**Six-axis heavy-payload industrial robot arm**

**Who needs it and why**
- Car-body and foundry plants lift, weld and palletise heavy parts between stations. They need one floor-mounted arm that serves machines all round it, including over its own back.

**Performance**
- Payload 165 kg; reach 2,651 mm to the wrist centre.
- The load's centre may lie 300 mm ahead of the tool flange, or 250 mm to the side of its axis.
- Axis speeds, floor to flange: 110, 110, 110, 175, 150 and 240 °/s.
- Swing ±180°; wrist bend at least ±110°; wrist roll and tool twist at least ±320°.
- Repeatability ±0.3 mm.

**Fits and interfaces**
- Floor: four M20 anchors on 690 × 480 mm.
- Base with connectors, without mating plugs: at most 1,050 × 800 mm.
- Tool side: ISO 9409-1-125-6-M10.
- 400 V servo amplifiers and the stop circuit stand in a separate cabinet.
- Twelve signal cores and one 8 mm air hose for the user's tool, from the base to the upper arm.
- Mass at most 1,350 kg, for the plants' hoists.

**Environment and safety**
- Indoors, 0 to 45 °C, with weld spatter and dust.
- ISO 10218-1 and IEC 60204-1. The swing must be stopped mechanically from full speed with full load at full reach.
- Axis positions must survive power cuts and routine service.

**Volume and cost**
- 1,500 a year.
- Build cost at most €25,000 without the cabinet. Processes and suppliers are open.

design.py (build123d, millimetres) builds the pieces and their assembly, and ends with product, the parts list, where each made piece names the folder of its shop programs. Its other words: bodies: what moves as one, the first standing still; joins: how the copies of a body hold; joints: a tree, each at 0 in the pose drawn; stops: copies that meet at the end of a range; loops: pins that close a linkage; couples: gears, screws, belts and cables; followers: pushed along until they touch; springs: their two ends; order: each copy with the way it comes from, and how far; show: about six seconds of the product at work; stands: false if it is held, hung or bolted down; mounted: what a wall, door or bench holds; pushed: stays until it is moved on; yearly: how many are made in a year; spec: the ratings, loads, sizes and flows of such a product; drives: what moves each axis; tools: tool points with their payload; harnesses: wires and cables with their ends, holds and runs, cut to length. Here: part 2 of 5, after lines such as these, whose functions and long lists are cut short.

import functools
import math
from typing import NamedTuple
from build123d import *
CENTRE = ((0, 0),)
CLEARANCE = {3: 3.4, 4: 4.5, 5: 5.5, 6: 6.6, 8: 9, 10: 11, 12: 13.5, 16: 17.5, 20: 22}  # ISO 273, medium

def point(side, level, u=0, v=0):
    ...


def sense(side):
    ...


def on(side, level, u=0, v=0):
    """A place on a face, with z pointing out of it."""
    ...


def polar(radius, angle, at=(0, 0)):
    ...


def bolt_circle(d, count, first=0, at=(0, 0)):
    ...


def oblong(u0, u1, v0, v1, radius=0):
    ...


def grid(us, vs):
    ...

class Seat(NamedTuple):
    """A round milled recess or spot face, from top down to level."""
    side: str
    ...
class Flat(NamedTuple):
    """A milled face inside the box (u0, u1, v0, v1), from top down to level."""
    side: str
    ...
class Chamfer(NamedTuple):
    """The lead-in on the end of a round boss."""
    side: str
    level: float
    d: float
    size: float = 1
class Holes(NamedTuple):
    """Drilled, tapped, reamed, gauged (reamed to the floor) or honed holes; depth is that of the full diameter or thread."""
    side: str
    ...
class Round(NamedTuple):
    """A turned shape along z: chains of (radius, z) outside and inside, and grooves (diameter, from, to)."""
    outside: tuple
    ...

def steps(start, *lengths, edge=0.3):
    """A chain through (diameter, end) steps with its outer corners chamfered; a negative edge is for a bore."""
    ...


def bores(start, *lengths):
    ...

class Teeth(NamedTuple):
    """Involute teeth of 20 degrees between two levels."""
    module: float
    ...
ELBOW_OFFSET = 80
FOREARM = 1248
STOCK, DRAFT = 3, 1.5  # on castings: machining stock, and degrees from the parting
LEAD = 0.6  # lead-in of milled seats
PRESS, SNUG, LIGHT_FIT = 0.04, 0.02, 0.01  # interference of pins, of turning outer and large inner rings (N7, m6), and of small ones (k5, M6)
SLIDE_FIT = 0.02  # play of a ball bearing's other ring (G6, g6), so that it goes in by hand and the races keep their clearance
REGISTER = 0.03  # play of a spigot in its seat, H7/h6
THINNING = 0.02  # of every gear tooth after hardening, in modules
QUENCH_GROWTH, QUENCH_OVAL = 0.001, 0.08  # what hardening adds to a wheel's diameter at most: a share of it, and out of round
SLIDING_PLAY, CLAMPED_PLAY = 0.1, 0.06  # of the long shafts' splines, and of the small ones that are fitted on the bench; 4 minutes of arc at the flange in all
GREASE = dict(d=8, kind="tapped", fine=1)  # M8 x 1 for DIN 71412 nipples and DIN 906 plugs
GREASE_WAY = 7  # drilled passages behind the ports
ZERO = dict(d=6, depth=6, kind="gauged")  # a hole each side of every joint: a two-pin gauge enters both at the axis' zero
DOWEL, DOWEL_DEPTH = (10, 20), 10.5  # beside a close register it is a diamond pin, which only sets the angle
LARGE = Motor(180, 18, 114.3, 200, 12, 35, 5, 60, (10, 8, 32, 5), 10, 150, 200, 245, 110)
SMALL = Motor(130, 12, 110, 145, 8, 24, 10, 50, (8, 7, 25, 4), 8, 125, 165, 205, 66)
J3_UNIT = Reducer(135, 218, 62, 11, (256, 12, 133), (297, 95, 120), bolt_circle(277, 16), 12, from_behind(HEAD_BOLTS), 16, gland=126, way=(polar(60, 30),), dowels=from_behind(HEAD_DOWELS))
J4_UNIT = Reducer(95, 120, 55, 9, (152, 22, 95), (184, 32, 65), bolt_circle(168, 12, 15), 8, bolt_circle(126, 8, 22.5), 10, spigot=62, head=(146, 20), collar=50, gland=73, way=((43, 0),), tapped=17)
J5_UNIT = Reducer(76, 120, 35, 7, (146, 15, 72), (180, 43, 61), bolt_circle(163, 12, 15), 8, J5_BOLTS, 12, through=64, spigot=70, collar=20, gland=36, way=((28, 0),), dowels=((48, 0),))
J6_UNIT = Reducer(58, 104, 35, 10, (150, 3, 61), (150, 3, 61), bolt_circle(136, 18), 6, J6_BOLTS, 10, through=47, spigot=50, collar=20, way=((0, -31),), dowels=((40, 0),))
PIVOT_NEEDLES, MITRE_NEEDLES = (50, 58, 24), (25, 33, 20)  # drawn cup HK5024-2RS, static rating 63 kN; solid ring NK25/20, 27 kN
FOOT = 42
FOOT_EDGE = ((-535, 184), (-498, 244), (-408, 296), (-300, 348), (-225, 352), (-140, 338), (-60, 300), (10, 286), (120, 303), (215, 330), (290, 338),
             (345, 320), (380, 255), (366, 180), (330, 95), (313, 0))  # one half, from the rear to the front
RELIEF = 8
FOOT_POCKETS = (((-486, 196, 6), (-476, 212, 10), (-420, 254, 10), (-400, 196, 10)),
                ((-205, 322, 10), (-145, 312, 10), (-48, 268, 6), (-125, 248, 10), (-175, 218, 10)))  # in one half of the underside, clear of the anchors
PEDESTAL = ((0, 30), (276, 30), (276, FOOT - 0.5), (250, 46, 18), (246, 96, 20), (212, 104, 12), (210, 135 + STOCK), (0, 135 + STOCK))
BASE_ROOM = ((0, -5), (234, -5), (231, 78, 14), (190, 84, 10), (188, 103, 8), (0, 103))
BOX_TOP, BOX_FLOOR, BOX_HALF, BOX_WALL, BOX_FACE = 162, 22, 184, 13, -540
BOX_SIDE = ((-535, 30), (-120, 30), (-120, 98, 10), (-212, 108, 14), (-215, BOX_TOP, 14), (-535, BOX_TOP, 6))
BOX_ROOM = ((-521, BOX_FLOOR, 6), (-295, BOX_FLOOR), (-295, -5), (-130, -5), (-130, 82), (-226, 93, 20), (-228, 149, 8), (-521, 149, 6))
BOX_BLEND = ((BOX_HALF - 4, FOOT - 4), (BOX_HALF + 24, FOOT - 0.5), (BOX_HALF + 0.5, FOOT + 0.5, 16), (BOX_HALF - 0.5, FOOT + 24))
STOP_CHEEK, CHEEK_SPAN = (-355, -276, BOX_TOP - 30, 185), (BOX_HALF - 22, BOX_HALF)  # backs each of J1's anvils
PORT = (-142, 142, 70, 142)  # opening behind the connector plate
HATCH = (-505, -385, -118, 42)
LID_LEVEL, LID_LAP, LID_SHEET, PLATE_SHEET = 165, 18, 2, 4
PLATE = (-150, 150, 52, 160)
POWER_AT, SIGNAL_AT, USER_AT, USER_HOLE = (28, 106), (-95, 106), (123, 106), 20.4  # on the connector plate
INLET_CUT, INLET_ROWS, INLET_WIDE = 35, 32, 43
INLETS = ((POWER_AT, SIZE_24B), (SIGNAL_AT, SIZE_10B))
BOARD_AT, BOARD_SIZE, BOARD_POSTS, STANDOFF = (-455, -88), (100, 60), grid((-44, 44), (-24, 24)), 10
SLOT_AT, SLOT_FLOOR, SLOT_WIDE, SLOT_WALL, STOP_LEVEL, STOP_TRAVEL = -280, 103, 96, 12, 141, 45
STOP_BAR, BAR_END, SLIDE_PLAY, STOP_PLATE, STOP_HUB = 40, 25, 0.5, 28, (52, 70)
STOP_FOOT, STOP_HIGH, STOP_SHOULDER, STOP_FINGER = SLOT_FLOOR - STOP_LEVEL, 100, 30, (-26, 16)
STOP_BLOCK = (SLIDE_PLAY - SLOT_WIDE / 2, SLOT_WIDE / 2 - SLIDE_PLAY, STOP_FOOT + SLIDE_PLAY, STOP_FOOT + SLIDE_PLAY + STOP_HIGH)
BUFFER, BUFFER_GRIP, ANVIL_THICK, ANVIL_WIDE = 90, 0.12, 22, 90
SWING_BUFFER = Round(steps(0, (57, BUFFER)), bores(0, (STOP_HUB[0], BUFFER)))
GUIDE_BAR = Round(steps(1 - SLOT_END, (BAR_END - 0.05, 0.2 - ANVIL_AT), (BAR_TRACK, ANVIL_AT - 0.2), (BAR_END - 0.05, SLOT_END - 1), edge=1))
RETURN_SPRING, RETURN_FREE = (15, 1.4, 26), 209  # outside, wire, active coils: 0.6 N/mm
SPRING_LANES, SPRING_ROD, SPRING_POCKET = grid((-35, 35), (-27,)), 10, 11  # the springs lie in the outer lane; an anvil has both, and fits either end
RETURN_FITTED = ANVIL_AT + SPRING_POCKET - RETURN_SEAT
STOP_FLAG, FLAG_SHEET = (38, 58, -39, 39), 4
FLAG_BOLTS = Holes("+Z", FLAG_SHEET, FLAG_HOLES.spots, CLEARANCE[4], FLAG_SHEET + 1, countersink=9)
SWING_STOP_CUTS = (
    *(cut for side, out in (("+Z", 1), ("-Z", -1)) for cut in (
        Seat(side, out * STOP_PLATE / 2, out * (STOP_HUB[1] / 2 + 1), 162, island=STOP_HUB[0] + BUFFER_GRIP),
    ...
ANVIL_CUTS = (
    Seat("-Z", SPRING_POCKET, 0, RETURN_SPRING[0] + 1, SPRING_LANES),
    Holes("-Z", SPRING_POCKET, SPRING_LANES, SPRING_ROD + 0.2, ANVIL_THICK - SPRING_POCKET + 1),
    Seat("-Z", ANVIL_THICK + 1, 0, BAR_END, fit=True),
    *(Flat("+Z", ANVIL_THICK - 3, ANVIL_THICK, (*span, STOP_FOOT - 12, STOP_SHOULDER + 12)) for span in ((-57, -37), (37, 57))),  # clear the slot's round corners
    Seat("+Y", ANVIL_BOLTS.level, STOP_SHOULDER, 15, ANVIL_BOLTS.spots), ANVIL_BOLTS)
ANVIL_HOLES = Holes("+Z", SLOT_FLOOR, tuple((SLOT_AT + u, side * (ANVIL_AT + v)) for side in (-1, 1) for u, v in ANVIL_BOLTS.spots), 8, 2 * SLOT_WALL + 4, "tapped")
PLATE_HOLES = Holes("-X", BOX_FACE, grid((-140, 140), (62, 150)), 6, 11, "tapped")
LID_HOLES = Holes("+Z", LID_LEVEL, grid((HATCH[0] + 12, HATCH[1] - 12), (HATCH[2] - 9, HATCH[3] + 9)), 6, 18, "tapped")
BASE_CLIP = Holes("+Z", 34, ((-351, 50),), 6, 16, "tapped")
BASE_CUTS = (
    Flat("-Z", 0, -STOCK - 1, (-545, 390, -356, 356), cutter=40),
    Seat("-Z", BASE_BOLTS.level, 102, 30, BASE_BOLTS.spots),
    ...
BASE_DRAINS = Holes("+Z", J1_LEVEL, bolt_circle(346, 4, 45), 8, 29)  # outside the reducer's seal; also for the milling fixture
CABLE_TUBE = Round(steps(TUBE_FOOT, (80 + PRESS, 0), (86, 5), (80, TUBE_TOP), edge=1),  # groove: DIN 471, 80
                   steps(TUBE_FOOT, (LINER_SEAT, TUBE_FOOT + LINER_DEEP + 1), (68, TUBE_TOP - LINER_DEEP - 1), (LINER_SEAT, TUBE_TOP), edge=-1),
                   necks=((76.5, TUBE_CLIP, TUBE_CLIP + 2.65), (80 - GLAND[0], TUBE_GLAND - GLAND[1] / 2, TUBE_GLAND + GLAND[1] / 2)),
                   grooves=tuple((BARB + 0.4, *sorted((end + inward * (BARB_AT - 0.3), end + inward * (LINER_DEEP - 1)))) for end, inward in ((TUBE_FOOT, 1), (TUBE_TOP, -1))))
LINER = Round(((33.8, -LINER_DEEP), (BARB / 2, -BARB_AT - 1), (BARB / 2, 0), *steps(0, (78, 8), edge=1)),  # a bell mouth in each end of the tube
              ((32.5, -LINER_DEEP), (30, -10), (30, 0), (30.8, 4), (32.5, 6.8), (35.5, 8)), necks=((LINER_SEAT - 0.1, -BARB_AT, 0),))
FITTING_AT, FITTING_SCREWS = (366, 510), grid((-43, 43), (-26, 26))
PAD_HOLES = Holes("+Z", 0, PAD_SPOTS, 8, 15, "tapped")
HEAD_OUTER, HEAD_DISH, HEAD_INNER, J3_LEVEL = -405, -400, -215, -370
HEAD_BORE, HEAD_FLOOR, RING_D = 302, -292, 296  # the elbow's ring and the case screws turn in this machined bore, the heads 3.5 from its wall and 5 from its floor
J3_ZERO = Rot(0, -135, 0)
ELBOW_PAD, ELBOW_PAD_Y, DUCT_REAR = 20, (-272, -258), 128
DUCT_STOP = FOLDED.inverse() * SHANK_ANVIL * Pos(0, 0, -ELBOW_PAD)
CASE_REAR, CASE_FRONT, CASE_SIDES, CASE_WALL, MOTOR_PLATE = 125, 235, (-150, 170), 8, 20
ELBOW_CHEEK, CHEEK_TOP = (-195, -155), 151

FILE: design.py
NEAR_WALL, BOSS_END = 14, 156  # the wall that carries the gear case on the cheek; end of the bosses for the motor plate
PLATE_FLANGE = ((85, -200), (85, -124), (BOSS_END, -124, 8), (180, -148), (180, -200))  # on that wall the bosses run together
CASE_RIB, CASE_RIBS = 12, (ELBOW_OFFSET - 55, ELBOW_OFFSET + 55)  # thickness and levels of the ribs that tie the forearm's pad to the cheek, between its screws
CASE_RIB_OUTLINE = ((130, -200), (130, -128), (214, -66), (235, -66), (235, -200))
J3_CASE_LEVEL, J3_MOTOR_LEVEL = -250, -205
ELBOW_RING = ((0, J3_CASE_LEVEL - STOCK), (150.5, J3_CASE_LEVEL - STOCK), (150.5, -186), (0, -186))
DUCT = ((DUCT_REAR, 114, 10), (226, 96, 14), (236, 218, 20), (DUCT_REAR, 232, 14))
DUCT_ROOM = ((138, 123, 6), (217, 108, 6), (225, 210, 10), (138, 221, 6))
DUCT_THROAT = ((138, CHEEK_TOP, 6), (220, CHEEK_TOP, 6), *DUCT_ROOM[2:])  # the cheek's top edge runs through under it
DUCT_END, DUCT_FITTING, DUCT_TURN = -322, (182, 174), 12
FOREARM_AT = (0, ELBOW_OFFSET)
WRIST_MODULE, FACE = 2.5, 16
J4_PLANE, J5_PLANE, J6_PLANE = 188, 164, 140  # rear faces of the three gear trains
SHAFT_WHEEL, J6_WHEEL, IDLER = Teeth(WRIST_MODULE, 36, 0, FACE), Teeth(WRIST_MODULE, 42, 0, FACE), Teeth(WRIST_MODULE, 80, 0, FACE)
MOTOR_LEVEL = CASE_REAR - MOTOR_PLATE
J4_PINION, J5_PINION, J6_PINION = (Teeth(WRIST_MODULE, count, plane - MOTOR_LEVEL, plane - MOTOR_LEVEL + FACE) for count, plane in ((24, J4_PLANE), (24, J5_PLANE), (28, J6_PLANE)))
IDLER_AT = polar(WRIST_MODULE * (SHAFT_WHEEL.count + IDLER.count) / 2, -90, FOREARM_AT)
J4_MOTOR_AT, J5_MOTOR_AT = (polar(WRIST_MODULE * (IDLER.count + J4_PINION.count) / 2, -90 + a, IDLER_AT) for a in (-32, 32))
J6_MOTOR_AT = polar(WRIST_MODULE * (J6_WHEEL.count + J6_PINION.count) / 2, 90, FOREARM_AT)
WRIST_MOTORS = (J4_MOTOR_AT, J5_MOTOR_AT, J6_MOTOR_AT)
IDLER_BOSS = 208
J4_BEARINGS, CASE_NOSE = (219, 256), (104, 284)  # rear faces of the J4 gear's bearings; diameter and end of their boss, which reaches into the forearm
FOREARM_PAD = ((0, 209), (112, 209), (117, 214), (116, CASE_FRONT + STOCK), (CASE_NOSE[0] / 2 + 1, CASE_FRONT + STOCK), (CASE_NOSE[0] / 2, CASE_NOSE[1] + STOCK), (0, CASE_NOSE[1] + STOCK))
PAD_BACKING = ((0, 209.5), (116, 209.5), (134, 226), (134, 270), (0, 270))  # carries the wall round the pad's spot face
FOREARM_DOWEL, FOREARM_PILOT, PILOT_PLAY = (0, 100), 150, 0.15  # H8/e8; the long shafts take up its offset
# The motor plate closes the gear case to a box, and shares the forearm's load by friction; most of it passes beside the cheek.
PLATE_SIDES, PLATE_SCREW, PLATE_SUNK, PLATE_WASHER = (-136, 156), 10, 12.5, (10.5, 20, 2)  # the screws take 70 N m, on ISO 7089 washers
FLANGE_SPOTS = grid(PLATE_SIDES[:1], range(-205, 246, 45))
BOSS_SPOTS = grid(PLATE_SIDES[1:], (-205, -90, 25, 140, 245)) + ((10, -210), (-70, 250), (10, 250))
PLATE_SPOTS = FLANGE_SPOTS + BOSS_SPOTS
PLATE_DOWEL, PLATE_DOWELS = (8, 24), tuple(zip(PLATE_SIDES, (222, -150)))  # diamond pins, as the idler pin is the plate's round register
PLATE_OUTLINE = ((-194, -246, 10), (170, -246, 16), (170, 264, 16), (-150, 264, 16), (-150, -176, 4), (-194, -176, 10))
USER_OUT, AIR_OUT = (-172, -196), (-172, -228)
J3_CASE_HOLES = Holes("-Y", J3_CASE_LEVEL, J3_UNIT.case_spots, 12, 24, "tapped")
J3_MOTOR_HOLES = Holes("+Y", J3_MOTOR_LEVEL, bolt_circle(LARGE.circle, 4, 45), 12, 30, "tapped")
FOREARM_CIRCLE, FOREARM_ANGLES = 200, tuple(rib + a for rib in (0, 90, 180, 270) for a in (22.5, 45, 67.5))  # three screws between each two ribs
FOREARM_HOLES = Holes("+X", CASE_FRONT, tuple(polar(FOREARM_CIRCLE / 2, a, FOREARM_AT) for a in FOREARM_ANGLES), 12, 33, "tapped")
MOTOR_PLATE_HOLES = Holes("-X", CASE_REAR, PLATE_SPOTS, PLATE_SCREW, 18, "tapped")
DUCT_HOLES = Holes("-Y", DUCT_END, tuple(polar(v, 90 - DUCT_TURN, polar(u, -DUCT_TURN, DUCT_FITTING)) for u, v in FITTING_SCREWS), 6, 12, "tapped")
ELBOW_CLIPS = (Holes("+Z", 155, ((12, -180),), 6, 14, "tapped"), Holes("-X", -155, ((-183, 0),), 6, 14, "tapped"))
CASE_GREASE = Holes("+X", 240, ((-112, 10), (135, 10)), depth=24, **GREASE)
J3_GREASE = Holes("+Y", J3_MOTOR_LEVEL + STOCK, bolt_circle(208, 2, 90), depth=32, **GREASE)  # inlet and vent
ELBOW_TOOLING = Holes("+Y", ELBOW_CHEEK[1], ((92, 138), (108, 120), (92, -140), (108, -122)), 8, 42)  # for the milling fixture
ELBOW_CUTS = (
    Flat("-X", CASE_REAR, CASE_REAR - STOCK - 1, (-154, 180, -240, 280), cutter=63),
    Seat("-X", IDLER_BOSS, IDLER_BOSS - STOCK - 1, 64, (IDLER_AT,)),
    Seat("-X", 232, IDLER_BOSS, 25, (IDLER_AT,), fit=True),
    Seat("-X", 212, 206, 104, (FOREARM_AT,)),
    Seat("-X", J4_BEARINGS[1] + 13, 212, 85 + SLIDE_FIT, (FOREARM_AT,), fit=True, cored=True),
    Seat("-X", J4_BEARINGS[0], J4_BEARINGS[0] - 3.15, 88.5, (FOREARM_AT,), undercut=True),  # DIN 472, 85
    Seat("+X", CASE_NOSE[1], CASE_NOSE[1] + STOCK + 1, 112, (FOREARM_AT,)),
    Seat("+X", CASE_NOSE[1] - 9, CASE_NOSE[1], 80, (FOREARM_AT,), fit=True),
    Seat("+X", J4_BEARINGS[1] + 12, CASE_NOSE[1] - 9, 77, (FOREARM_AT,)),
    Seat("+X", CASE_FRONT, 250, 236, (FOREARM_AT,), island=108),
    Seat("+X", CASE_FRONT - 4, CASE_FRONT, FOREARM_PILOT, (FOREARM_AT,), fit=True, island=108),
    Seat("-Y", J3_CASE_LEVEL, J3_CASE_LEVEL - STOCK - 1, 306),
    Seat("-Y", HEAD_INNER + 6, J3_CASE_LEVEL - 1, 310, island=RING_D),
    Seat("-Y", -231, J3_CASE_LEVEL, J3_UNIT.case[0], fit=True, cored=True),
    Flat("+Y", J3_MOTOR_LEVEL, J3_MOTOR_LEVEL + STOCK + 1, (-91, 91, -91, 91)),
    Seat("+Y", J3_MOTOR_LEVEL - 4, J3_MOTOR_LEVEL, LARGE.pilot, fit=True),
    Seat("+Y", J3_MOTOR_LEVEL - 15, J3_MOTOR_LEVEL - 4, 80, fit=True),
    Seat("+Y", -238, J3_MOTOR_LEVEL - 15, 66, cored=True),
    Holes("-X", CASE_REAR, PLATE_DOWELS, PLATE_DOWEL[0], 12, "reamed"),
    J3_CASE_HOLES, J3_MOTOR_HOLES, FOREARM_HOLES, MOTOR_PLATE_HOLES, DUCT_HOLES, *ELBOW_CLIPS, J3_GREASE, PAD_HOLES._replace(frame=DUCT_STOP),
    Holes("+X", CASE_FRONT, ((FOREARM_DOWEL[0], ELBOW_OFFSET + FOREARM_DOWEL[1]),), DOWEL[0], DOWEL_DEPTH, "reamed"), Holes("+X", 153, ((-178, 0),), frame=J3_ZERO, **ZERO))
WRIST_MOTOR_HOLES = Holes("-Z", 0, tuple(spot for at in WRIST_MOTORS for spot in bolt_circle(SMALL.circle, 4, 45, at)), 8, MOTOR_PLATE + 3, "tapped")
WAVE_SPRING = (31, 36.8, 3)  # as fitted; it preloads the three gears' bearings and takes up their stack's tolerance
MOTOR_PLATE_CUTS = (
    Seat("+Z", MOTOR_PLATE - 7 - WAVE_SPRING[2], MOTOR_PLATE, 37 + SLIDE_FIT, (FOREARM_AT,), fit=True),  # G6: the tail bearing floats
    Seat("+Z", MOTOR_PLATE - 11, MOTOR_PLATE, 25, (IDLER_AT,), fit=True),
    Seat("-Z", 4, 0, SMALL.pilot, WRIST_MOTORS, fit=True),
    Seat("-Z", PLATE_SUNK, -1, PLATE_WASHER[1] + 1, PLATE_SPOTS))
PLATE_DOWEL_HOLES = Holes("-Z", 0, PLATE_DOWELS, PLATE_DOWEL[0], MOTOR_PLATE + 1, "reamed")
MOTOR_PLATE_BORES = (
    Holes("-Z", PLATE_SUNK, PLATE_SPOTS, CLEARANCE[PLATE_SCREW], MOTOR_PLATE - PLATE_SUNK + 1),
    Holes("-Z", 0, (USER_OUT,), 20, MOTOR_PLATE + 3, "tapped", 1.5),
    Holes("-Z", 0, (AIR_OUT,), 16, MOTOR_PLATE + 3, "tapped", 1.5),
    WRIST_MOTOR_HOLES)
PINION_WAY = 80  # holes in the motor plate that pass the pinions

# the three concentric shafts and their wheels
SPLINE = 30  # length
J4_SPLINE, J5_SPLINE, J6_SPLINE = (Teeth(module, count, 0, long, SLIDING_PLAY) for module, count, long in (
    (1, 38, SPLINE), (0.8, 33, 22), (1, 17, SPLINE)))  # the wrist takes up J6's spline 8 before J5's
RUN_OUT = 11  # neck behind a spline, for the hob
J4_HUB, J5_HUB, J6_HUB = 93, 74, 63  # where each gear's spline ends
END_FLOAT = 0.5  # each shaft is trapped between its own gear and its own hub in the wrist
# All three are tubes that touch nothing between their splines. The inner one, 19 x 4 over 926, would whirl at 3100 rpm; it runs at 2300 at most.
J4_SHAFT, J5_SHAFT, J6_SHAFT = ((plane + hub - spline.end - RUN_OUT, end, hole) for plane, hub, spline, end, hole in (  # from, to, bore
    (J4_PLANE, J4_HUB, J4_SPLINE, 957, 31), (J5_PLANE, J5_HUB, J5_SPLINE, 1074.5, 21), (J6_PLANE, J6_HUB, J6_SPLINE, 1118, 11)))
J4_TUBE, J4_TRACK, SHAFT_GLAND = 42, 41.94, 48  # the seal's track stands above the spline's tips; middle of the O-ring's groove
J4_GEAR = Round(steps(0, (SHAFT_WHEEL.tip, FACE), (66, J4_BEARINGS[0] - J4_PLANE), (60 + SNUG, J4_HUB + 15)),
                bores(0, (47 + SLIDE_FIT, 41), (45, 49), (J4_SPLINE.minor, J4_HUB), (J4_TUBE, J4_HUB + 15)),
                necks=((57, J4_BEARINGS[1] + 13 - J4_PLANE, J4_BEARINGS[1] + 15.15 - J4_PLANE),))  # groove: DIN 471, 60
J5_GEAR = Round(steps(0, (SHAFT_WHEEL.tip, FACE), (39, 24), (35 + LIGHT_FIT, J5_HUB)), bores(0, (37 + SLIDE_FIT, 7), (35, 14.5), (29, 41), (J5_SPLINE.minor, J5_HUB)))
J6_GEAR = Round(steps(-22, (25 + LIGHT_FIT, -15), (29, 0), (J6_WHEEL.tip, FACE), (29, 24), (25 + LIGHT_FIT, 40), (24.5, J6_HUB)),
                bores(-22, (20, 21), (J6_SPLINE.minor, J6_HUB)))
J4_SPACERS, J5_SPACERS = ([Round(steps(0, (outside, long)), bores(0, (inside, long))) for inside, outside in rings]
                          for long, rings in ((24, ((60.2, 66), (78, 84.8))), (27, ((35.2, 39), (43, 46.8)))))
IDLER_GEAR = Round(steps(-4, (70, 0), (IDLER.tip, FACE), (70, 18.5)), bores(-4, (52 - SNUG, FACE), (46, 18.5)), grooves=((55, -1.15, 1),))  # groove: DIN 472, 52
IDLER_PIN = Round(steps(-92, (25 - SLIDE_FIT, -4), (31, 0), (25 + PRESS, 22)))
IDLER_SPACER = Round(steps(0, (31, 9)), bores(0, (25.2, 9)))
IDLER_SLEEVE = Round(steps(0, (31, 39.9)), bores(0, (25.2, 39.9)))
PINION_HUB, END_WASHER = 42, 4
PINION_WASHER, WASHER_HOLE = Round(steps(0, (32, END_WASHER))), Holes("+Z", END_WASHER, CENTRE, 8.5, END_WASHER + 1)

# ---------------------------------------------------------------- forearm: x from J3
FOREARM_END, ROOT_FLANGE, J4_LEVEL = 965, 257, 1030
FOREARM_SHELL = ((62, CASE_FRONT - 3), (116, CASE_FRONT - 3), (115, ROOT_FLANGE + 2, 3), (86, ROOT_FLANGE + 2, 3), (84, 330, 80), (75, 385, 80), (73, 835, 60), (92, 895, 40),
                 (92, FOREARM_END + STOCK), (73, FOREARM_END + STOCK), (73, 931), (83, 923, 6), (83, 897, 30), (64, 838, 40), (64, 380, 80), (70, 325, 80), (70, 270, 10), (62, 255))
FOREARM_RIB = ((ROOT_FLANGE - 4, 78), (ROOT_FLANGE - 4, 111), (300, 110, 20), (365, 88, 10), (378, 72))
TOP_BOSSES, BOTTOM_BOSSES, BOSS_LEVEL = (535, 752), (540, 760), 85
J4_CASE_HOLES = Holes("+X", FOREARM_END, J4_UNIT.case_spots, 8, 20, "tapped")
J4_GREASE = tuple(Holes("+Y", 92, ((916, 0),), depth=12, frame=Rot(angle, 0, 0), **GREASE) for angle in (0, 180))  # inlet and vent
FOREARM_BOLTS = Holes("-X", CASE_FRONT, tuple(polar(FOREARM_CIRCLE / 2, a) for a in FOREARM_ANGLES), CLEARANCE[12], 23)
FOREARM_WASHER = (13, 24, 3)  # EN 14399-6: 180 MPa on the alloy under 55 kN, which is 110 N m on the screw
FOREARM_SEATS = Seat("-X", ROOT_FLANGE + 6, ROOT_FLANGE, 80, tuple(polar(127.5, a) for a in FOREARM_ANGLES), behind=True)
BULKHEAD = ((28, 892), (36, 892, 2), (39, 896, 3), (86, 896), (86, 902), (28, 902))  # closes the J4 reducer's grease room
FOREARM_TOOLING = Holes("-X", CASE_FRONT + 6, bolt_circle(FOREARM_CIRCLE, 4, 34) + bolt_circle(FOREARM_CIRCLE, 4, 56), 8, 19)  # for the milling fixture
BOSS_HOLES = (Holes("+Z", BOSS_LEVEL, grid(TOP_BOSSES, (-16, 16)), 8, 12, "tapped"), Holes("-Z", -BOSS_LEVEL, grid(BOTTOM_BOSSES, (-16, 16)), 8, 12, "tapped"))
FOREARM_CUTS = (
    Seat("-X", CASE_FRONT, CASE_FRONT - 7, 240, island=FOREARM_PILOT - PILOT_PLAY, spigot=True),
    FOREARM_SEATS,
    Seat("+X", FOREARM_END, FOREARM_END + STOCK + 1, 192),
    Seat("+X", 932, FOREARM_END, J4_UNIT.case[0], fit=True),
    Seat("+X", 895, 902, 62, fit=True),
    J4_CASE_HOLES, Holes("-X", CASE_FRONT, (FOREARM_DOWEL,), DOWEL[0], DOWEL_DEPTH, "reamed"), Holes("+Z", 92, ((950, 0),), **ZERO))

# ---------------------------------------------------------------- wrist: from its centre
WRIST_ROOT, WRIST_FLANGE, J5_LEVEL = J4_LEVEL - FOREARM, -194, -52
WRIST_NECK = ((0, WRIST_ROOT - STOCK), (74, WRIST_ROOT - STOCK), (74, WRIST_FLANGE, 2), (52, WRIST_FLANGE, 2), (50, -165, 60), (42, -135, 60), (42, -20), (0, -20))
WRIST_BARREL = ((0, J5_LEVEL - STOCK), (62, J5_LEVEL - STOCK), (62, -25, 30), (52.5, 45, 6), (33, 45), (33, 66), (0, 66))
WRIST_BOLTS = Holes("-X", WRIST_ROOT, J4_UNIT.carrier_spots, CLEARANCE[10], 25)
J5_CARRIER_HOLES = Holes("-Y", J5_LEVEL, J5_UNIT.carrier_spots, J5_UNIT.carrier_screw, 19, "tapped")
J5_DOWELS = Holes("-Y", J5_LEVEL, J5_UNIT.dowels, DOWEL[0], DOWEL_DEPTH, "reamed")
J4_OUTLET, J5_OUTLET = Holes("+Y", 74, ((-206, 0),), depth=12, **GREASE), Holes("-Z", -59, CENTRE, depth=12, **GREASE)
MITRE_SEAT, MITRE_NECK, MITRE_END, SHANK_SCREW = 34, 62, 86, 92  # levels on a bevel gear's shank, from the cone's apex
CROSS_BORE, MITRE_WAY, CLIP_GROOVE = 47 + SLIDE_FIT, 43.5, (49.5, 1.85)  # a cross shaft's bearings, the bore that passes its gear, and DIN 472, 47
TILT_SEAL, TILT_SEAL_AT, TILT_BEARING_AT, BARREL_FACE, BARREL_END = (60, 75, 8), 47.5, 56, 42.5, 66
SEAL_SLEEVE, SEAL_SLEEVE_AT = (TILT_SEAL[0] - SLIDE_FIT - PRESS, 60.5, 11), 44.7  # the seal's ground track, pressed onto the bearing's journal
WRIST_BODY_CUTS = (
    Seat("-X", WRIST_ROOT, WRIST_ROOT - STOCK - 1, 160),
    Seat("-X", -178, WRIST_ROOT, 62 + SLIDE_FIT, fit=True, cored=True),
    Seat("+X", -44, 62, 70, cored=True),
    Seat("+X", -56, -44, 62 + SLIDE_FIT, fit=True),
    Seat("-Y", J5_LEVEL, J5_LEVEL - STOCK - 1, 130),
    Seat("-Y", -20, J5_LEVEL, J5_UNIT.spigot, fit=True, cored=True),
    Seat("+Y", BARREL_FACE, BARREL_END + 1, 112, island=TILT_SEAL[0] - SLIDE_FIT),
    Chamfer("+Y", BARREL_END, TILT_SEAL[0]),
    Seat("+Y", MITRE_SEAT, BARREL_END, CROSS_BORE, fit=True),
    Seat("+Y", 24, MITRE_SEAT, MITRE_WAY, cored=True),
    Seat("+Y", MITRE_NECK, MITRE_NECK + CLIP_GROOVE[1], CLIP_GROOVE[0], undercut=True),
    WRIST_BOLTS, J5_CARRIER_HOLES, J5_DOWELS, Holes("-X", WRIST_ROOT, J4_UNIT.way, GREASE_WAY, 13), J4_OUTLET.passage(32), J4_OUTLET, J5_OUTLET.passage(26), J5_OUTLET,
    Holes("+Z", 74, ((-206, 0),), **ZERO), Holes("+Z", 55.2, ((0, 30),), **ZERO))

CHEEK_SPUR = Teeth(2, 26, 9, 23)
SPUR_STEP = CHEEK_SPUR.module * CHEEK_SPUR.count
CROSS = 2 * SPUR_STEP  # the second mitre pair, from the wrist centre
DRUM_R, DRUM, FAR_CHEEK, GEAR_FLOOR, J6_LEVEL, NOSE_END = 102, (-132, -75), (54, 97), 68, 144, 202
TILT_DRUM = ((0, DRUM[1]), (DRUM_R - 5.5, DRUM[1], 4), (DRUM_R - 5, -80), (DRUM_R, -84, 3), (DRUM_R, DRUM[0] - STOCK), (0, DRUM[0] - STOCK))
TILT_NOSE = ((0, 120), (72, 120, 14), (83, 146, 20), (81, NOSE_END), (0, NOSE_END))
TILT_WEB = (  # x, outer side, inner side, half its width, radius of the outer edges
    (10, -112, -78, 94, 20),
    (50, -110, -72, 82, 24),
    (85, -101, -62, 66, 28),
    (120, -90, -50, 56, 30),
    (150, -83, -40, 54, 36),
    (185, -78, -34, 50, 38))
FAR_OUTLINE = ((-68, -72, 66), (152, -54, 26), (152, 54, 26), (-68, 72, 66))
FAR_ROOM = ((-53, -56, 51), (137, -40, 24), (137, 40, 24), (-53, 56, 51))
SEAL_BOSS = ((0, 45), (44, 45, 3), (48, FAR_CHEEK[0] + 1), (0, FAR_CHEEK[0] + 1))
BRIDGE_D, GEAR_COVER_SHEET, J6_ZERO = 72, 6, 20
J5_CASE_HOLES = Holes("-Y", J5_LEVEL - J5_UNIT.flange[1], J5_UNIT.case_spots, 8, 24, "tapped")
J6_CARRIER_HOLES = Holes("+X", J6_LEVEL, J6_UNIT.carrier_spots, 10, 15.5, "tapped")
J6_DOWELS = Holes("+X", J6_LEVEL, J6_UNIT.dowels, DOWEL[0], DOWEL_DEPTH, "reamed")
J6_INLET = Holes("-Z", -84, ((135, 0),), depth=12, **GREASE)  # feeds the second mitre pair and the reducer
ROUND_COVER_HOLES = Holes("-Y", DRUM[0], bolt_circle(193, 6), 4, 10, "tapped")
GEAR_COVER_HOLES = Holes("+Y", FAR_CHEEK[1], ((-60, 0), (-25, -55), (-25, 55), (55, -54), (55, 54), (128, -47), (128, 47)), 5, 12, "tapped")
TILT_CUTS = (
    Seat("-Y", DRUM[0], DRUM[0] - STOCK - 1, 210),
    Seat("-Y", J5_CASE_HOLES.level, DRUM[0], 182, fit=True, cored=True),
    Seat("-Y", -62, J5_CASE_HOLES.level, J5_UNIT.case[0], fit=True, cored=True),
    Flat("+Y", FAR_CHEEK[1], FAR_CHEEK[1] + STOCK + 1, (-80, 165, -80, 80)),
    Seat("+Y", TILT_BEARING_AT, GEAR_FLOOR, 78 - SNUG, fit=True, cored=True),
    Seat("+Y", TILT_SEAL_AT, TILT_BEARING_AT, TILT_SEAL[1], fit=True, cored=True),
    Seat("+Y", 40, TILT_SEAL_AT, 66, cored=True),
    Seat("+Y", MITRE_SEAT, GEAR_FLOOR, CROSS_BORE, ((CROSS, 0),), fit=True),
    Seat("+Y", 10, MITRE_SEAT, MITRE_WAY, ((CROSS, 0),), cored=True),
    Seat("+Y", MITRE_NECK, MITRE_NECK + CLIP_GROOVE[1], CLIP_GROOVE[0], ((CROSS, 0),), undercut=True),
    Seat("+X", J6_LEVEL, NOSE_END + 1, 153, cored=True),
    Seat("+X", 132, J6_LEVEL, J6_UNIT.spigot, fit=True),
    Seat("+X", 116, 132, 48),
    Holes("+Y", GEAR_FLOOR, ((SPUR_STEP, 0),), 12, 15, "reamed"),
    J5_CASE_HOLES, J6_CARRIER_HOLES, J6_DOWELS, ROUND_COVER_HOLES, GEAR_COVER_HOLES,
    Holes("+X", J6_LEVEL, J6_UNIT.way, GREASE_WAY, 10), J6_INLET.passage(61), J6_INLET,
    Holes("+Z", 66.5, ((0, 62),), **ZERO), Holes("+Z", 82, ((140, 0),), frame=Rot(J6_ZERO, 0, 0), **ZERO))
ROUND_COVER = Round(((90.4, -3), (90.9, -2.4), (90.9, 0), (DRUM_R, 0), (DRUM_R, 4), (DRUM_R - 1, 5), (91, 5), (87, 9)))
ROUND_COVER_BOLTS = Holes("+Z", 5, ROUND_COVER_HOLES.spots, CLEARANCE[4], 6, countersink=9)
WRIST_GREASE = Holes("+Z", GEAR_COVER_SHEET, ((26, 36), (78, -34)), depth=8, **GREASE)  # for the spur gears
J5_INLET = Holes("+Z", 9, ((70, 24),), depth=14, **GREASE)

FLANGE_D, FLANGE_THICK = 160, 20  # rim, bore and holes to ISO 9409-1-125-6-M10
TOOL_FLANGE = Round(steps(-2.5, (123.9, 0), (FLANGE_D - REGISTER, FLANGE_THICK), edge=0.8), bores(-2.5, (0, 6), (80, FLANGE_THICK)))
FLANGE_BOLTS = Holes("+Z", 11, J6_UNIT.case_spots[1:], CLEARANCE[6], 12)  # the tool's dowel hole stands in the first one's place
J6_OUTLET = Holes("+Z", 6, CENTRE, depth=11, **GREASE)

TOOL_FLANGE_CUTS = (
    Seat("+Z", FLANGE_BOLTS.level, FLANGE_THICK + 1, 11, FLANGE_BOLTS.spots), FLANGE_BOLTS,
    Holes("+Z", FLANGE_THICK, bolt_circle(125, 6, 30), 10, 12, "tapped"),
    Holes("+Z", FLANGE_THICK, bolt_circle(125, 1), 10, 10, "reamed"),
    J6_OUTLET, Holes("+Y", FLANGE_D / 2, ((0, 6),), frame=Rot(0, 0, J6_ZERO), **ZERO))

# wrist gears
BEVEL_MODULE, BEVEL_TIP, BEVEL_ROOT = 2, 0.85, 1.15  # straight stub teeth, milled; spiral teeth need a generator
MITRE, BEND_BEVEL = (20, 8), (32, 10)  # teeth, face width
SHANK_SPLINE = Teeth(1, 15, MITRE_NECK + RUN_OUT + 2, MITRE_END, CLAMPED_PLAY)
# The first mitre runs inside the J5 pinion, on needles close behind its teeth and a ball bearing 46 further back: 2.2 and 0.6 kN at J6's peak torque.
# Each cross shaft runs in a pair of angular contact bearings, whose load centres lie 42 apart: 2.2 kN at the peak, against a static rating of 7.6.
NEEDLES_AT, MITRE_SEAL, TAIL_BEARING, TAIL_END = 25, (25, 33, 6), (78, 85), 97
MITRE_JOURNAL, MITRE_SEAL_BACK = MITRE_NEEDLES[0] - 0.02, NEEDLES_AT + MITRE_NEEDLES[2] + MITRE_SEAL[2]
TAIL_SPLINE = J6_SPLINE._replace(start=TAIL_END + RUN_OUT, end=TAIL_END + RUN_OUT + 16, play=CLAMPED_PLAY)
SHANK_THREAD = Holes("+Z", MITRE_END, CENTRE, 6, 12, "tapped")
BEND_SOCKET = J5_SPLINE._replace(start=FOREARM - J5_SHAFT[1] - END_FLOAT, end=FOREARM - J5_SHAFT[1] - END_FLOAT + J5_SPLINE.end + RUN_OUT)
COUPLING_END = FOREARM - J6_SHAFT[1] - END_FLOAT + SPLINE + RUN_OUT - TAIL_BEARING[1]
SHIM = 0.5  # behind each bevel gear; it is picked at assembly to set the mesh
SPUR_HUB = MITRE_END - MITRE_NECK + 0.5
WRIST_SPUR = Round(steps(0, (26, CHEEK_SPUR.start), (CHEEK_SPUR.tip, CHEEK_SPUR.end), (26, SPUR_HUB)), bores(0, (SHANK_SPLINE.minor, SPUR_HUB)))
WRIST_IDLER = Round(steps(CHEEK_SPUR.start, (CHEEK_SPUR.tip, CHEEK_SPUR.end), (42, 25)), bores(CHEEK_SPUR.start, (28, 11), (32 - SNUG, 25)), grooves=((33.7, 21, 22.3),))  # groove: DIN 472, 32
WRIST_IDLER_PIN = Round(steps(-13, (12 + PRESS, 0), (17, 5), (12 - SLIDE_FIT, 19)), necks=((11.5, 15, 16.1),))  # groove: DIN 471, 12
COUPLING = Round(steps(0, (24, COUPLING_END)), steps(0, (20 - SNUG, TAIL_END - TAIL_BEARING[1] + 2), (J6_SPLINE.minor, COUPLING_END), edge=-0.6))
MITRE_SPACER = Round(steps(MITRE_SEAL_BACK, (32.8, TAIL_BEARING[0])), bores(MITRE_SEAL_BACK, (29, TAIL_BEARING[0])))


# ---------------------------------------------------------------- features; each works on the open BuildPart
def outline(corners, place):
    """A closed wire through the corners, filleted where they have a radius; place maps (u, v) into space."""
    bends = []
    for before, here, after in zip(corners[-1:] + corners[:-1], corners, corners[1:] + corners[:1]):
        at, radius = Vector(place(*here[:2])), here[2] if len(here) > 2 else 0
        back, ahead = ((Vector(place(*other[:2])) - at).normalized() for other in (before, after))
        half = math.radians(back.get_angle(ahead)) / 2
        reach = radius / math.tan(half)
        bends.append((at + back * reach, at + (back + ahead).normalized() * (radius / math.sin(half) - radius), at + ahead * reach) if radius else (at,))
    edges = []
    for bend, following in zip(bends, bends[1:] + bends[:1]):
        edges += [Edge.make_three_point_arc(*bend)] if len(bend) == 3 else []
        edges.append(Edge.make_line(bend[-1], following[0]))
    return Wire(edges)


def slab(axis, start, end, corners, edge=0, mode=Mode.ADD, frame=Location()):
    """Extrudes an outline between two levels, and rounds the edges of both ends."""
    with BuildPart(mode=Mode.PRIVATE) as body:
        extrude(Face(outline(corners, lambda u, v: point(axis, start, u, v))), end - start, dir=point(axis, 1))
        if edge:
            rims = body.edges().group_by(getattr(Axis, axis))
            fillet(rims[0] + rims[-1], edge)
    add(frame * body.part, mode=mode)


def drafted(axis, parting, corners, *levels, mode=Mode.ADD):
    """Extrudes an outline from the parting to each level, with draft."""
    sections = [Face(outline(corners[::hand], lambda u, v: point(axis, parting, u, v))) for hand in (1, -1)]
    with BuildPart(mode=Mode.PRIVATE) as body:
        for level in levels:
            rise = Vector(point(axis, level - parting))
            extrude(max(sections, key=lambda face: face.normal_at().dot(rise)), rise.length, taper=DRAFT)
    add(body.part, mode=mode)


def spin(axis, corners, at=(0, 0), mode=Mode.ADD):
    """Revolves an outline of (radius, level) about an axis through at."""
    section = Face(outline(tuple(corners), lambda r, level: point(axis, level, at[0] - r, at[1])))
    revolve(section, Axis(point(axis, 0, *at), point(axis, 1)), mode=mode)


def boss(axis, start, end, d, spots=CENTRE, mode=Mode.ADD, frame=Location()):
    with Locations(*[frame * on(axis, (start + end) / 2, *spot) for spot in spots]):
        Cylinder(d / 2, abs(end - start), mode=mode)


def bore(axis, start, end, d, spots=CENTRE):
    boss(axis, start, end, d, spots, Mode.SUBTRACT)


def cutter(corners):
    with BuildPart(mode=Mode.PRIVATE) as tool:
        spin("Z", corners)
    return tool.part.solid()


def machine(*cuts):
    """Takes seats, flats and holes out of the part."""
    tools = []
    for cut in cuts:
        if isinstance(cut, Flat):
            slab(cut.side[1], *sorted((cut.level, cut.top)), oblong(*cut.box, cut.cutter / 2 - 0.1), mode=Mode.SUBTRACT)
            continue
        r = cut.d / 2
        if isinstance(cut, Chamfer):
            shape, places = [(r - cut.size - 1, 1), (r + 0.2, 1), (r + 0.2, -cut.size - 0.2)], [on(cut.side, cut.level)]
        elif isinstance(cut, Seat):
            high, inner = abs(cut.top - cut.level), cut.island / 2
            mouth = [(r, high - LEAD), (r + LEAD + 0.2, high + 0.2)] if cut.fit else [(r, high)]
            shape, places = [(inner, 0), (r, 0), *mouth, (inner, mouth[-1][1])], [on(cut.side, cut.level, *spot) for spot in cut.spots]
        else:
            (drill, deep), sink = cut.drill, cut.countersink / 2
            mouth = [(sink, 0.01), (sink, 0), (r, r - sink)] if sink else [(r, 0.01)]
            step = [(r, -cut.depth)] * (drill < cut.d) + [(drill / 2, -cut.depth)] * (deep > cut.depth)
            shape, places = [(0, 0.01), *mouth, *step, (drill / 2, -deep), (0, -deep - 0.3 * drill)], cut.places()
        tool = cutter(shape)
        tools += [tool.moved(place) for place in places]
    if tools:
        add(tools, mode=Mode.SUBTRACT)


def core_out(cuts, mode=Mode.SUBTRACT):
    """Casts the cored seats in, with stock on their walls and floors."""
    for cut in cuts:
        if isinstance(cut, Seat) and cut.cored:
            out = sense(cut.side)
            mouth = max(out * other.top for other in cuts if isinstance(other, Seat) and (other.side, other.spots) == (cut.side, cut.spots))
            boss(cut.side[1], cut.level + out * STOCK, out * mouth, round(cut.d) - 2 * STOCK, cut.spots, mode)
        elif isinstance(cut, Flat) and cut.cored:
            walls = [wall + inward * STOCK for wall, inward in zip(cut.box, (1, -1, 1, -1))]
            slab(cut.side[1], *sorted(level + sense(cut.side) * STOCK for level in (cut.level, cut.top)), oblong(*walls, cut.cutter / 2), mode=mode)


def turn(shape):
    inside = shape.inside or ((0, shape.outside[0][1]), (0, shape.outside[-1][1]))
    spin("Z", shape.outside + inside[::-1])
    for d, start, end in shape.necks:
        spin("Z", oblong(d / 2, d, start, end), mode=Mode.SUBTRACT)
    for d, start, end in shape.grooves:
        bore("Z", start, end, d)


def half_tooth(module, count, radius, backlash):
    """Half the angle that an involute tooth takes up at a radius, in degrees."""
    base = module * count / 2 * math.cos(math.radians(20))
    involute = lambda angle: math.tan(angle) - angle
    return math.degrees((math.pi / 2 - backlash / module) / count + involute(math.radians(20)) - involute(math.acos(min(base / radius, 1))))


def backlash(teeth):
    """What a tooth is thinned by when it is cut: a spline by its play, a gear by its share of the mesh's and by what the quench will add."""
    swell = QUENCH_GROWTH * teeth.module * teeth.count + QUENCH_OVAL
    return teeth.play or round(THINNING * teeth.module + swell * math.tan(math.radians(20)), 2)


def hob(teeth):
    """Gives the blank's rim its teeth; one stands on +x."""
    # Hardened teeth stay as hobbed; honing their flanks needs a gear finisher
    module, count = teeth.module, teeth.count
    root, top = module * (count / 2 - 1.25), teeth.tip / 2
    foot = max(root, module * count / 2 * math.cos(math.radians(20)))
    flank = [(r, half_tooth(module, count, r, backlash(teeth))) for r in (foot, (foot + top) / 2, top)]
    edges = []
    for k in range(count):
        at = lambda r, a: (*polar(r, a + 360 * k / count), teeth.start)
        for hand in (-1, 1):
            edges.append(Edge.make_three_point_arc(*[at(r, hand * a) for r, a in flank]))
            edges += [Edge.make_line(at(root, hand * flank[0][1]), at(foot, hand * flank[0][1]))] if foot > root else []
        edges.append(Edge.make_three_point_arc(at(top, -flank[2][1]), at(top, 0), at(top, flank[2][1])))
        edges.append(Edge.make_line(at(root, flank[0][1]), at(root, 360 / count - flank[0][1])))
    spin("Z", oblong(root - 0.6, top + 1, teeth.start, teeth.end), mode=Mode.SUBTRACT)
    extrude(Face(Wire(edges), [Wire.make_circle(root - 0.8, Plane.XY.offset(teeth.start))]), teeth.end - teeth.start, dir=(0, 0, 1))


def spline_hole(teeth):
    """Corners of the broached hole that takes a spline."""
    radii = [teeth.module * (teeth.count / 2 + height) for height in (-1.2, -0.45, -0.15, 0.25, 0.7, 1.15)]
    flank = [(r, half_tooth(teeth.module, teeth.count, r, 0)) for r in radii]
    tooth = [(r, -a) for r, a in flank] + flank[::-1]
    return tuple(polar(r, a + 360 * k / teeth.count) for k in range(teeth.count) for r, a in tooth)


def broach(teeth, start, end):
    slab("Z", start, end, spline_hole(teeth), mode=Mode.SUBTRACT)


def keyway_top(motor):
    return motor.shaft / 2 + motor.key[1] - motor.key[3] + 0.3


def keyway(motor, start, end):
    slab("Z", start, end, oblong(0, keyway_top(motor), -motor.key[0] / 2, motor.key[0] / 2), mode=Mode.SUBTRACT)


def turned(shape, *cuts):
    with BuildPart() as piece:
        turn(shape)
        machine(*cuts)
    return piece.part


def machined(casting, *cuts):
    with BuildPart() as piece:
        add(casting)
        machine(*cuts)
    return piece.part


# ---------------------------------------------------------------- base
def base_casting():
    with BuildPart() as base:
        with BuildSketch(Plane.XY.offset(-STOCK)):
            with BuildLine():
                rim = Spline(*FOOT_EDGE, *[(x, -y) for x, y in FOOT_EDGE[-2::-1]])
                Line(rim @ 1, rim @ 0)
            make_face()
        extrude(amount=FOOT + STOCK, dir=(0, 0, 1))
        fillet(base.edges().filter_by(Axis.Z), 20)
        fillet(base.edges().group_by(Axis.Z)[-1], 9)
        spin("Z", PEDESTAL)
        slab("Y", -BOX_HALF, BOX_HALF, BOX_SIDE, edge=5)
        for side in (-1, 1):
            slab("X", -508, -160, tuple((side * y, *rest) for y, *rest in BOX_BLEND))
            slab("Y", *sorted(side * y for y in CHEEK_SPAN), oblong(*STOP_CHEEK, 8), edge=4)
        slab("X", BOX_FACE - STOCK, -530, oblong(*PLATE, 8))
        slab("Z", BOX_TOP - 5, LID_LEVEL + STOCK, lid_outline())
        spin("Z", BASE_ROOM, mode=Mode.SUBTRACT)
        slab("Y", BOX_WALL - BOX_HALF, BOX_HALF - BOX_WALL, BOX_ROOM, mode=Mode.SUBTRACT)
        slab("Y", 5 - BOX_HALF, BOX_HALF - 5, oblong(SLOT_AT - SLOT_WIDE / 2 - SLOT_WALL, SLOT_AT + SLOT_WIDE / 2 + SLOT_WALL, SLOT_FLOOR - SLOT_WALL, BOX_TOP - 3, 8))
        boss("Z", SLOT_FLOOR - 2 * SLOT_WALL, SLOT_FLOOR, 26, ANVIL_HOLES.spots)
        boss("Z", BOX_FLOOR - 2, BASE_CLIP.level, 22, BASE_CLIP.spots)
        slab("X", BOX_FACE - 10, -515, oblong(*PORT, 10), mode=Mode.SUBTRACT)
        slab("Z", 140, 175, oblong(*HATCH, 12), mode=Mode.SUBTRACT)
        for pocket in (*FOOT_POCKETS, *[tuple((x, -y, radius) for x, y, radius in half) for half in FOOT_POCKETS]):
            slab("Z", -5, FOOT - 14, pocket, mode=Mode.SUBTRACT)
        for channel in ((-15, 50, -400, 400), (-480, 400, -45, 45)):
            slab("Z", -5, RELIEF, oblong(*channel), mode=Mode.SUBTRACT)
        bore("Z", BASE_DRAINS.level, 140, 16, BASE_DRAINS.spots)
        core_out(BASE_CUTS)
    return base.part


def make_base():
    return machined(base_casting(), *BASE_CUTS, BASE_DRAINS)


def lid_outline():
    return oblong(HATCH[0] - LID_LAP, HATCH[1] + LID_LAP, HATCH[2] - LID_LAP, HATCH[3] + LID_LAP, 12)


def make_battery_lid():
    with BuildPart() as lid:
        slab("Z", 0, LID_SHEET, lid_outline())
        bore("Z", 0, LID_SHEET, CLEARANCE[6], LID_HOLES.spots)
    return lid.part


def inlet_windows():
    return [oblong(u - long / 2, u + long / 2, v - INLET_CUT / 2, v + INLET_CUT / 2, 3) for (u, v), (long, _) in INLETS]


def inlet_screws(span):
    return grid((-span / 2, span / 2), (-INLET_ROWS / 2, INLET_ROWS / 2))


def inlet_holes():
    return Holes("-Z", 0, tuple((u + du, v + dv) for (u, v), (_, span) in INLETS for du, dv in inlet_screws(span)), 4, PLATE_SHEET + 2, "tapped")


def make_connector_plate():
    with BuildPart() as plate:
        slab("Z", 0, PLATE_SHEET, oblong(*PLATE, 8))
        for window in inlet_windows():
            slab("Z", 0, PLATE_SHEET, window, mode=Mode.SUBTRACT)
        bore("Z", 0, PLATE_SHEET, CLEARANCE[6], PLATE_HOLES.spots)
        bore("Z", 0, PLATE_SHEET, USER_HOLE, (USER_AT,))
        machine(inlet_holes())
    return plate.part


def make_battery_board():
    with BuildPart() as board:
        with BuildSketch():
            Rectangle(*BOARD_SIZE)
            with Locations(*BOARD_POSTS):
                Circle(1.6, mode=Mode.SUBTRACT)
        extrude(amount=1.6)
    return board.part


def make_cable_tube():
    return turned(CABLE_TUBE)


def make_tube_liner():
    return turned(LINER)


def swing_stop_blank():
    with BuildPart() as bar:
        slab("Z", -STOP_HUB[1] / 2, STOP_HUB[1] / 2, oblong(*STOP_BLOCK))
    return bar.part


def make_swing_stop():
    return machined(swing_stop_blank(), *SWING_STOP_CUTS)


def make_swing_buffer():
    return turned(SWING_BUFFER)


def make_guide_bar():
    return turned(GUIDE_BAR)


def anvil_blank():
    with BuildPart() as bar:
        slab("Z", 0, ANVIL_THICK, oblong(-ANVIL_WIDE / 2, ANVIL_WIDE / 2, STOP_FOOT, STOP_SHOULDER))
    return bar.part


def make_stop_anvil():
    return machined(anvil_blank(), *ANVIL_CUTS)


def make_spring_rod():
    with BuildPart() as rod:
        boss("Z", *GUIDE_BAR.ends, SPRING_ROD)
    return rod.part


def make_return_spring():
    outside, wire, _ = RETURN_SPRING
    return make_ring(outside - 2 * wire, outside, RETURN_FITTED)


def make_stop_flag():
    with BuildPart() as flag:
        slab("Z", 0, FLAG_SHEET, oblong(*STOP_FLAG, 2))
        machine(FLAG_BOLTS)
    return flag.part
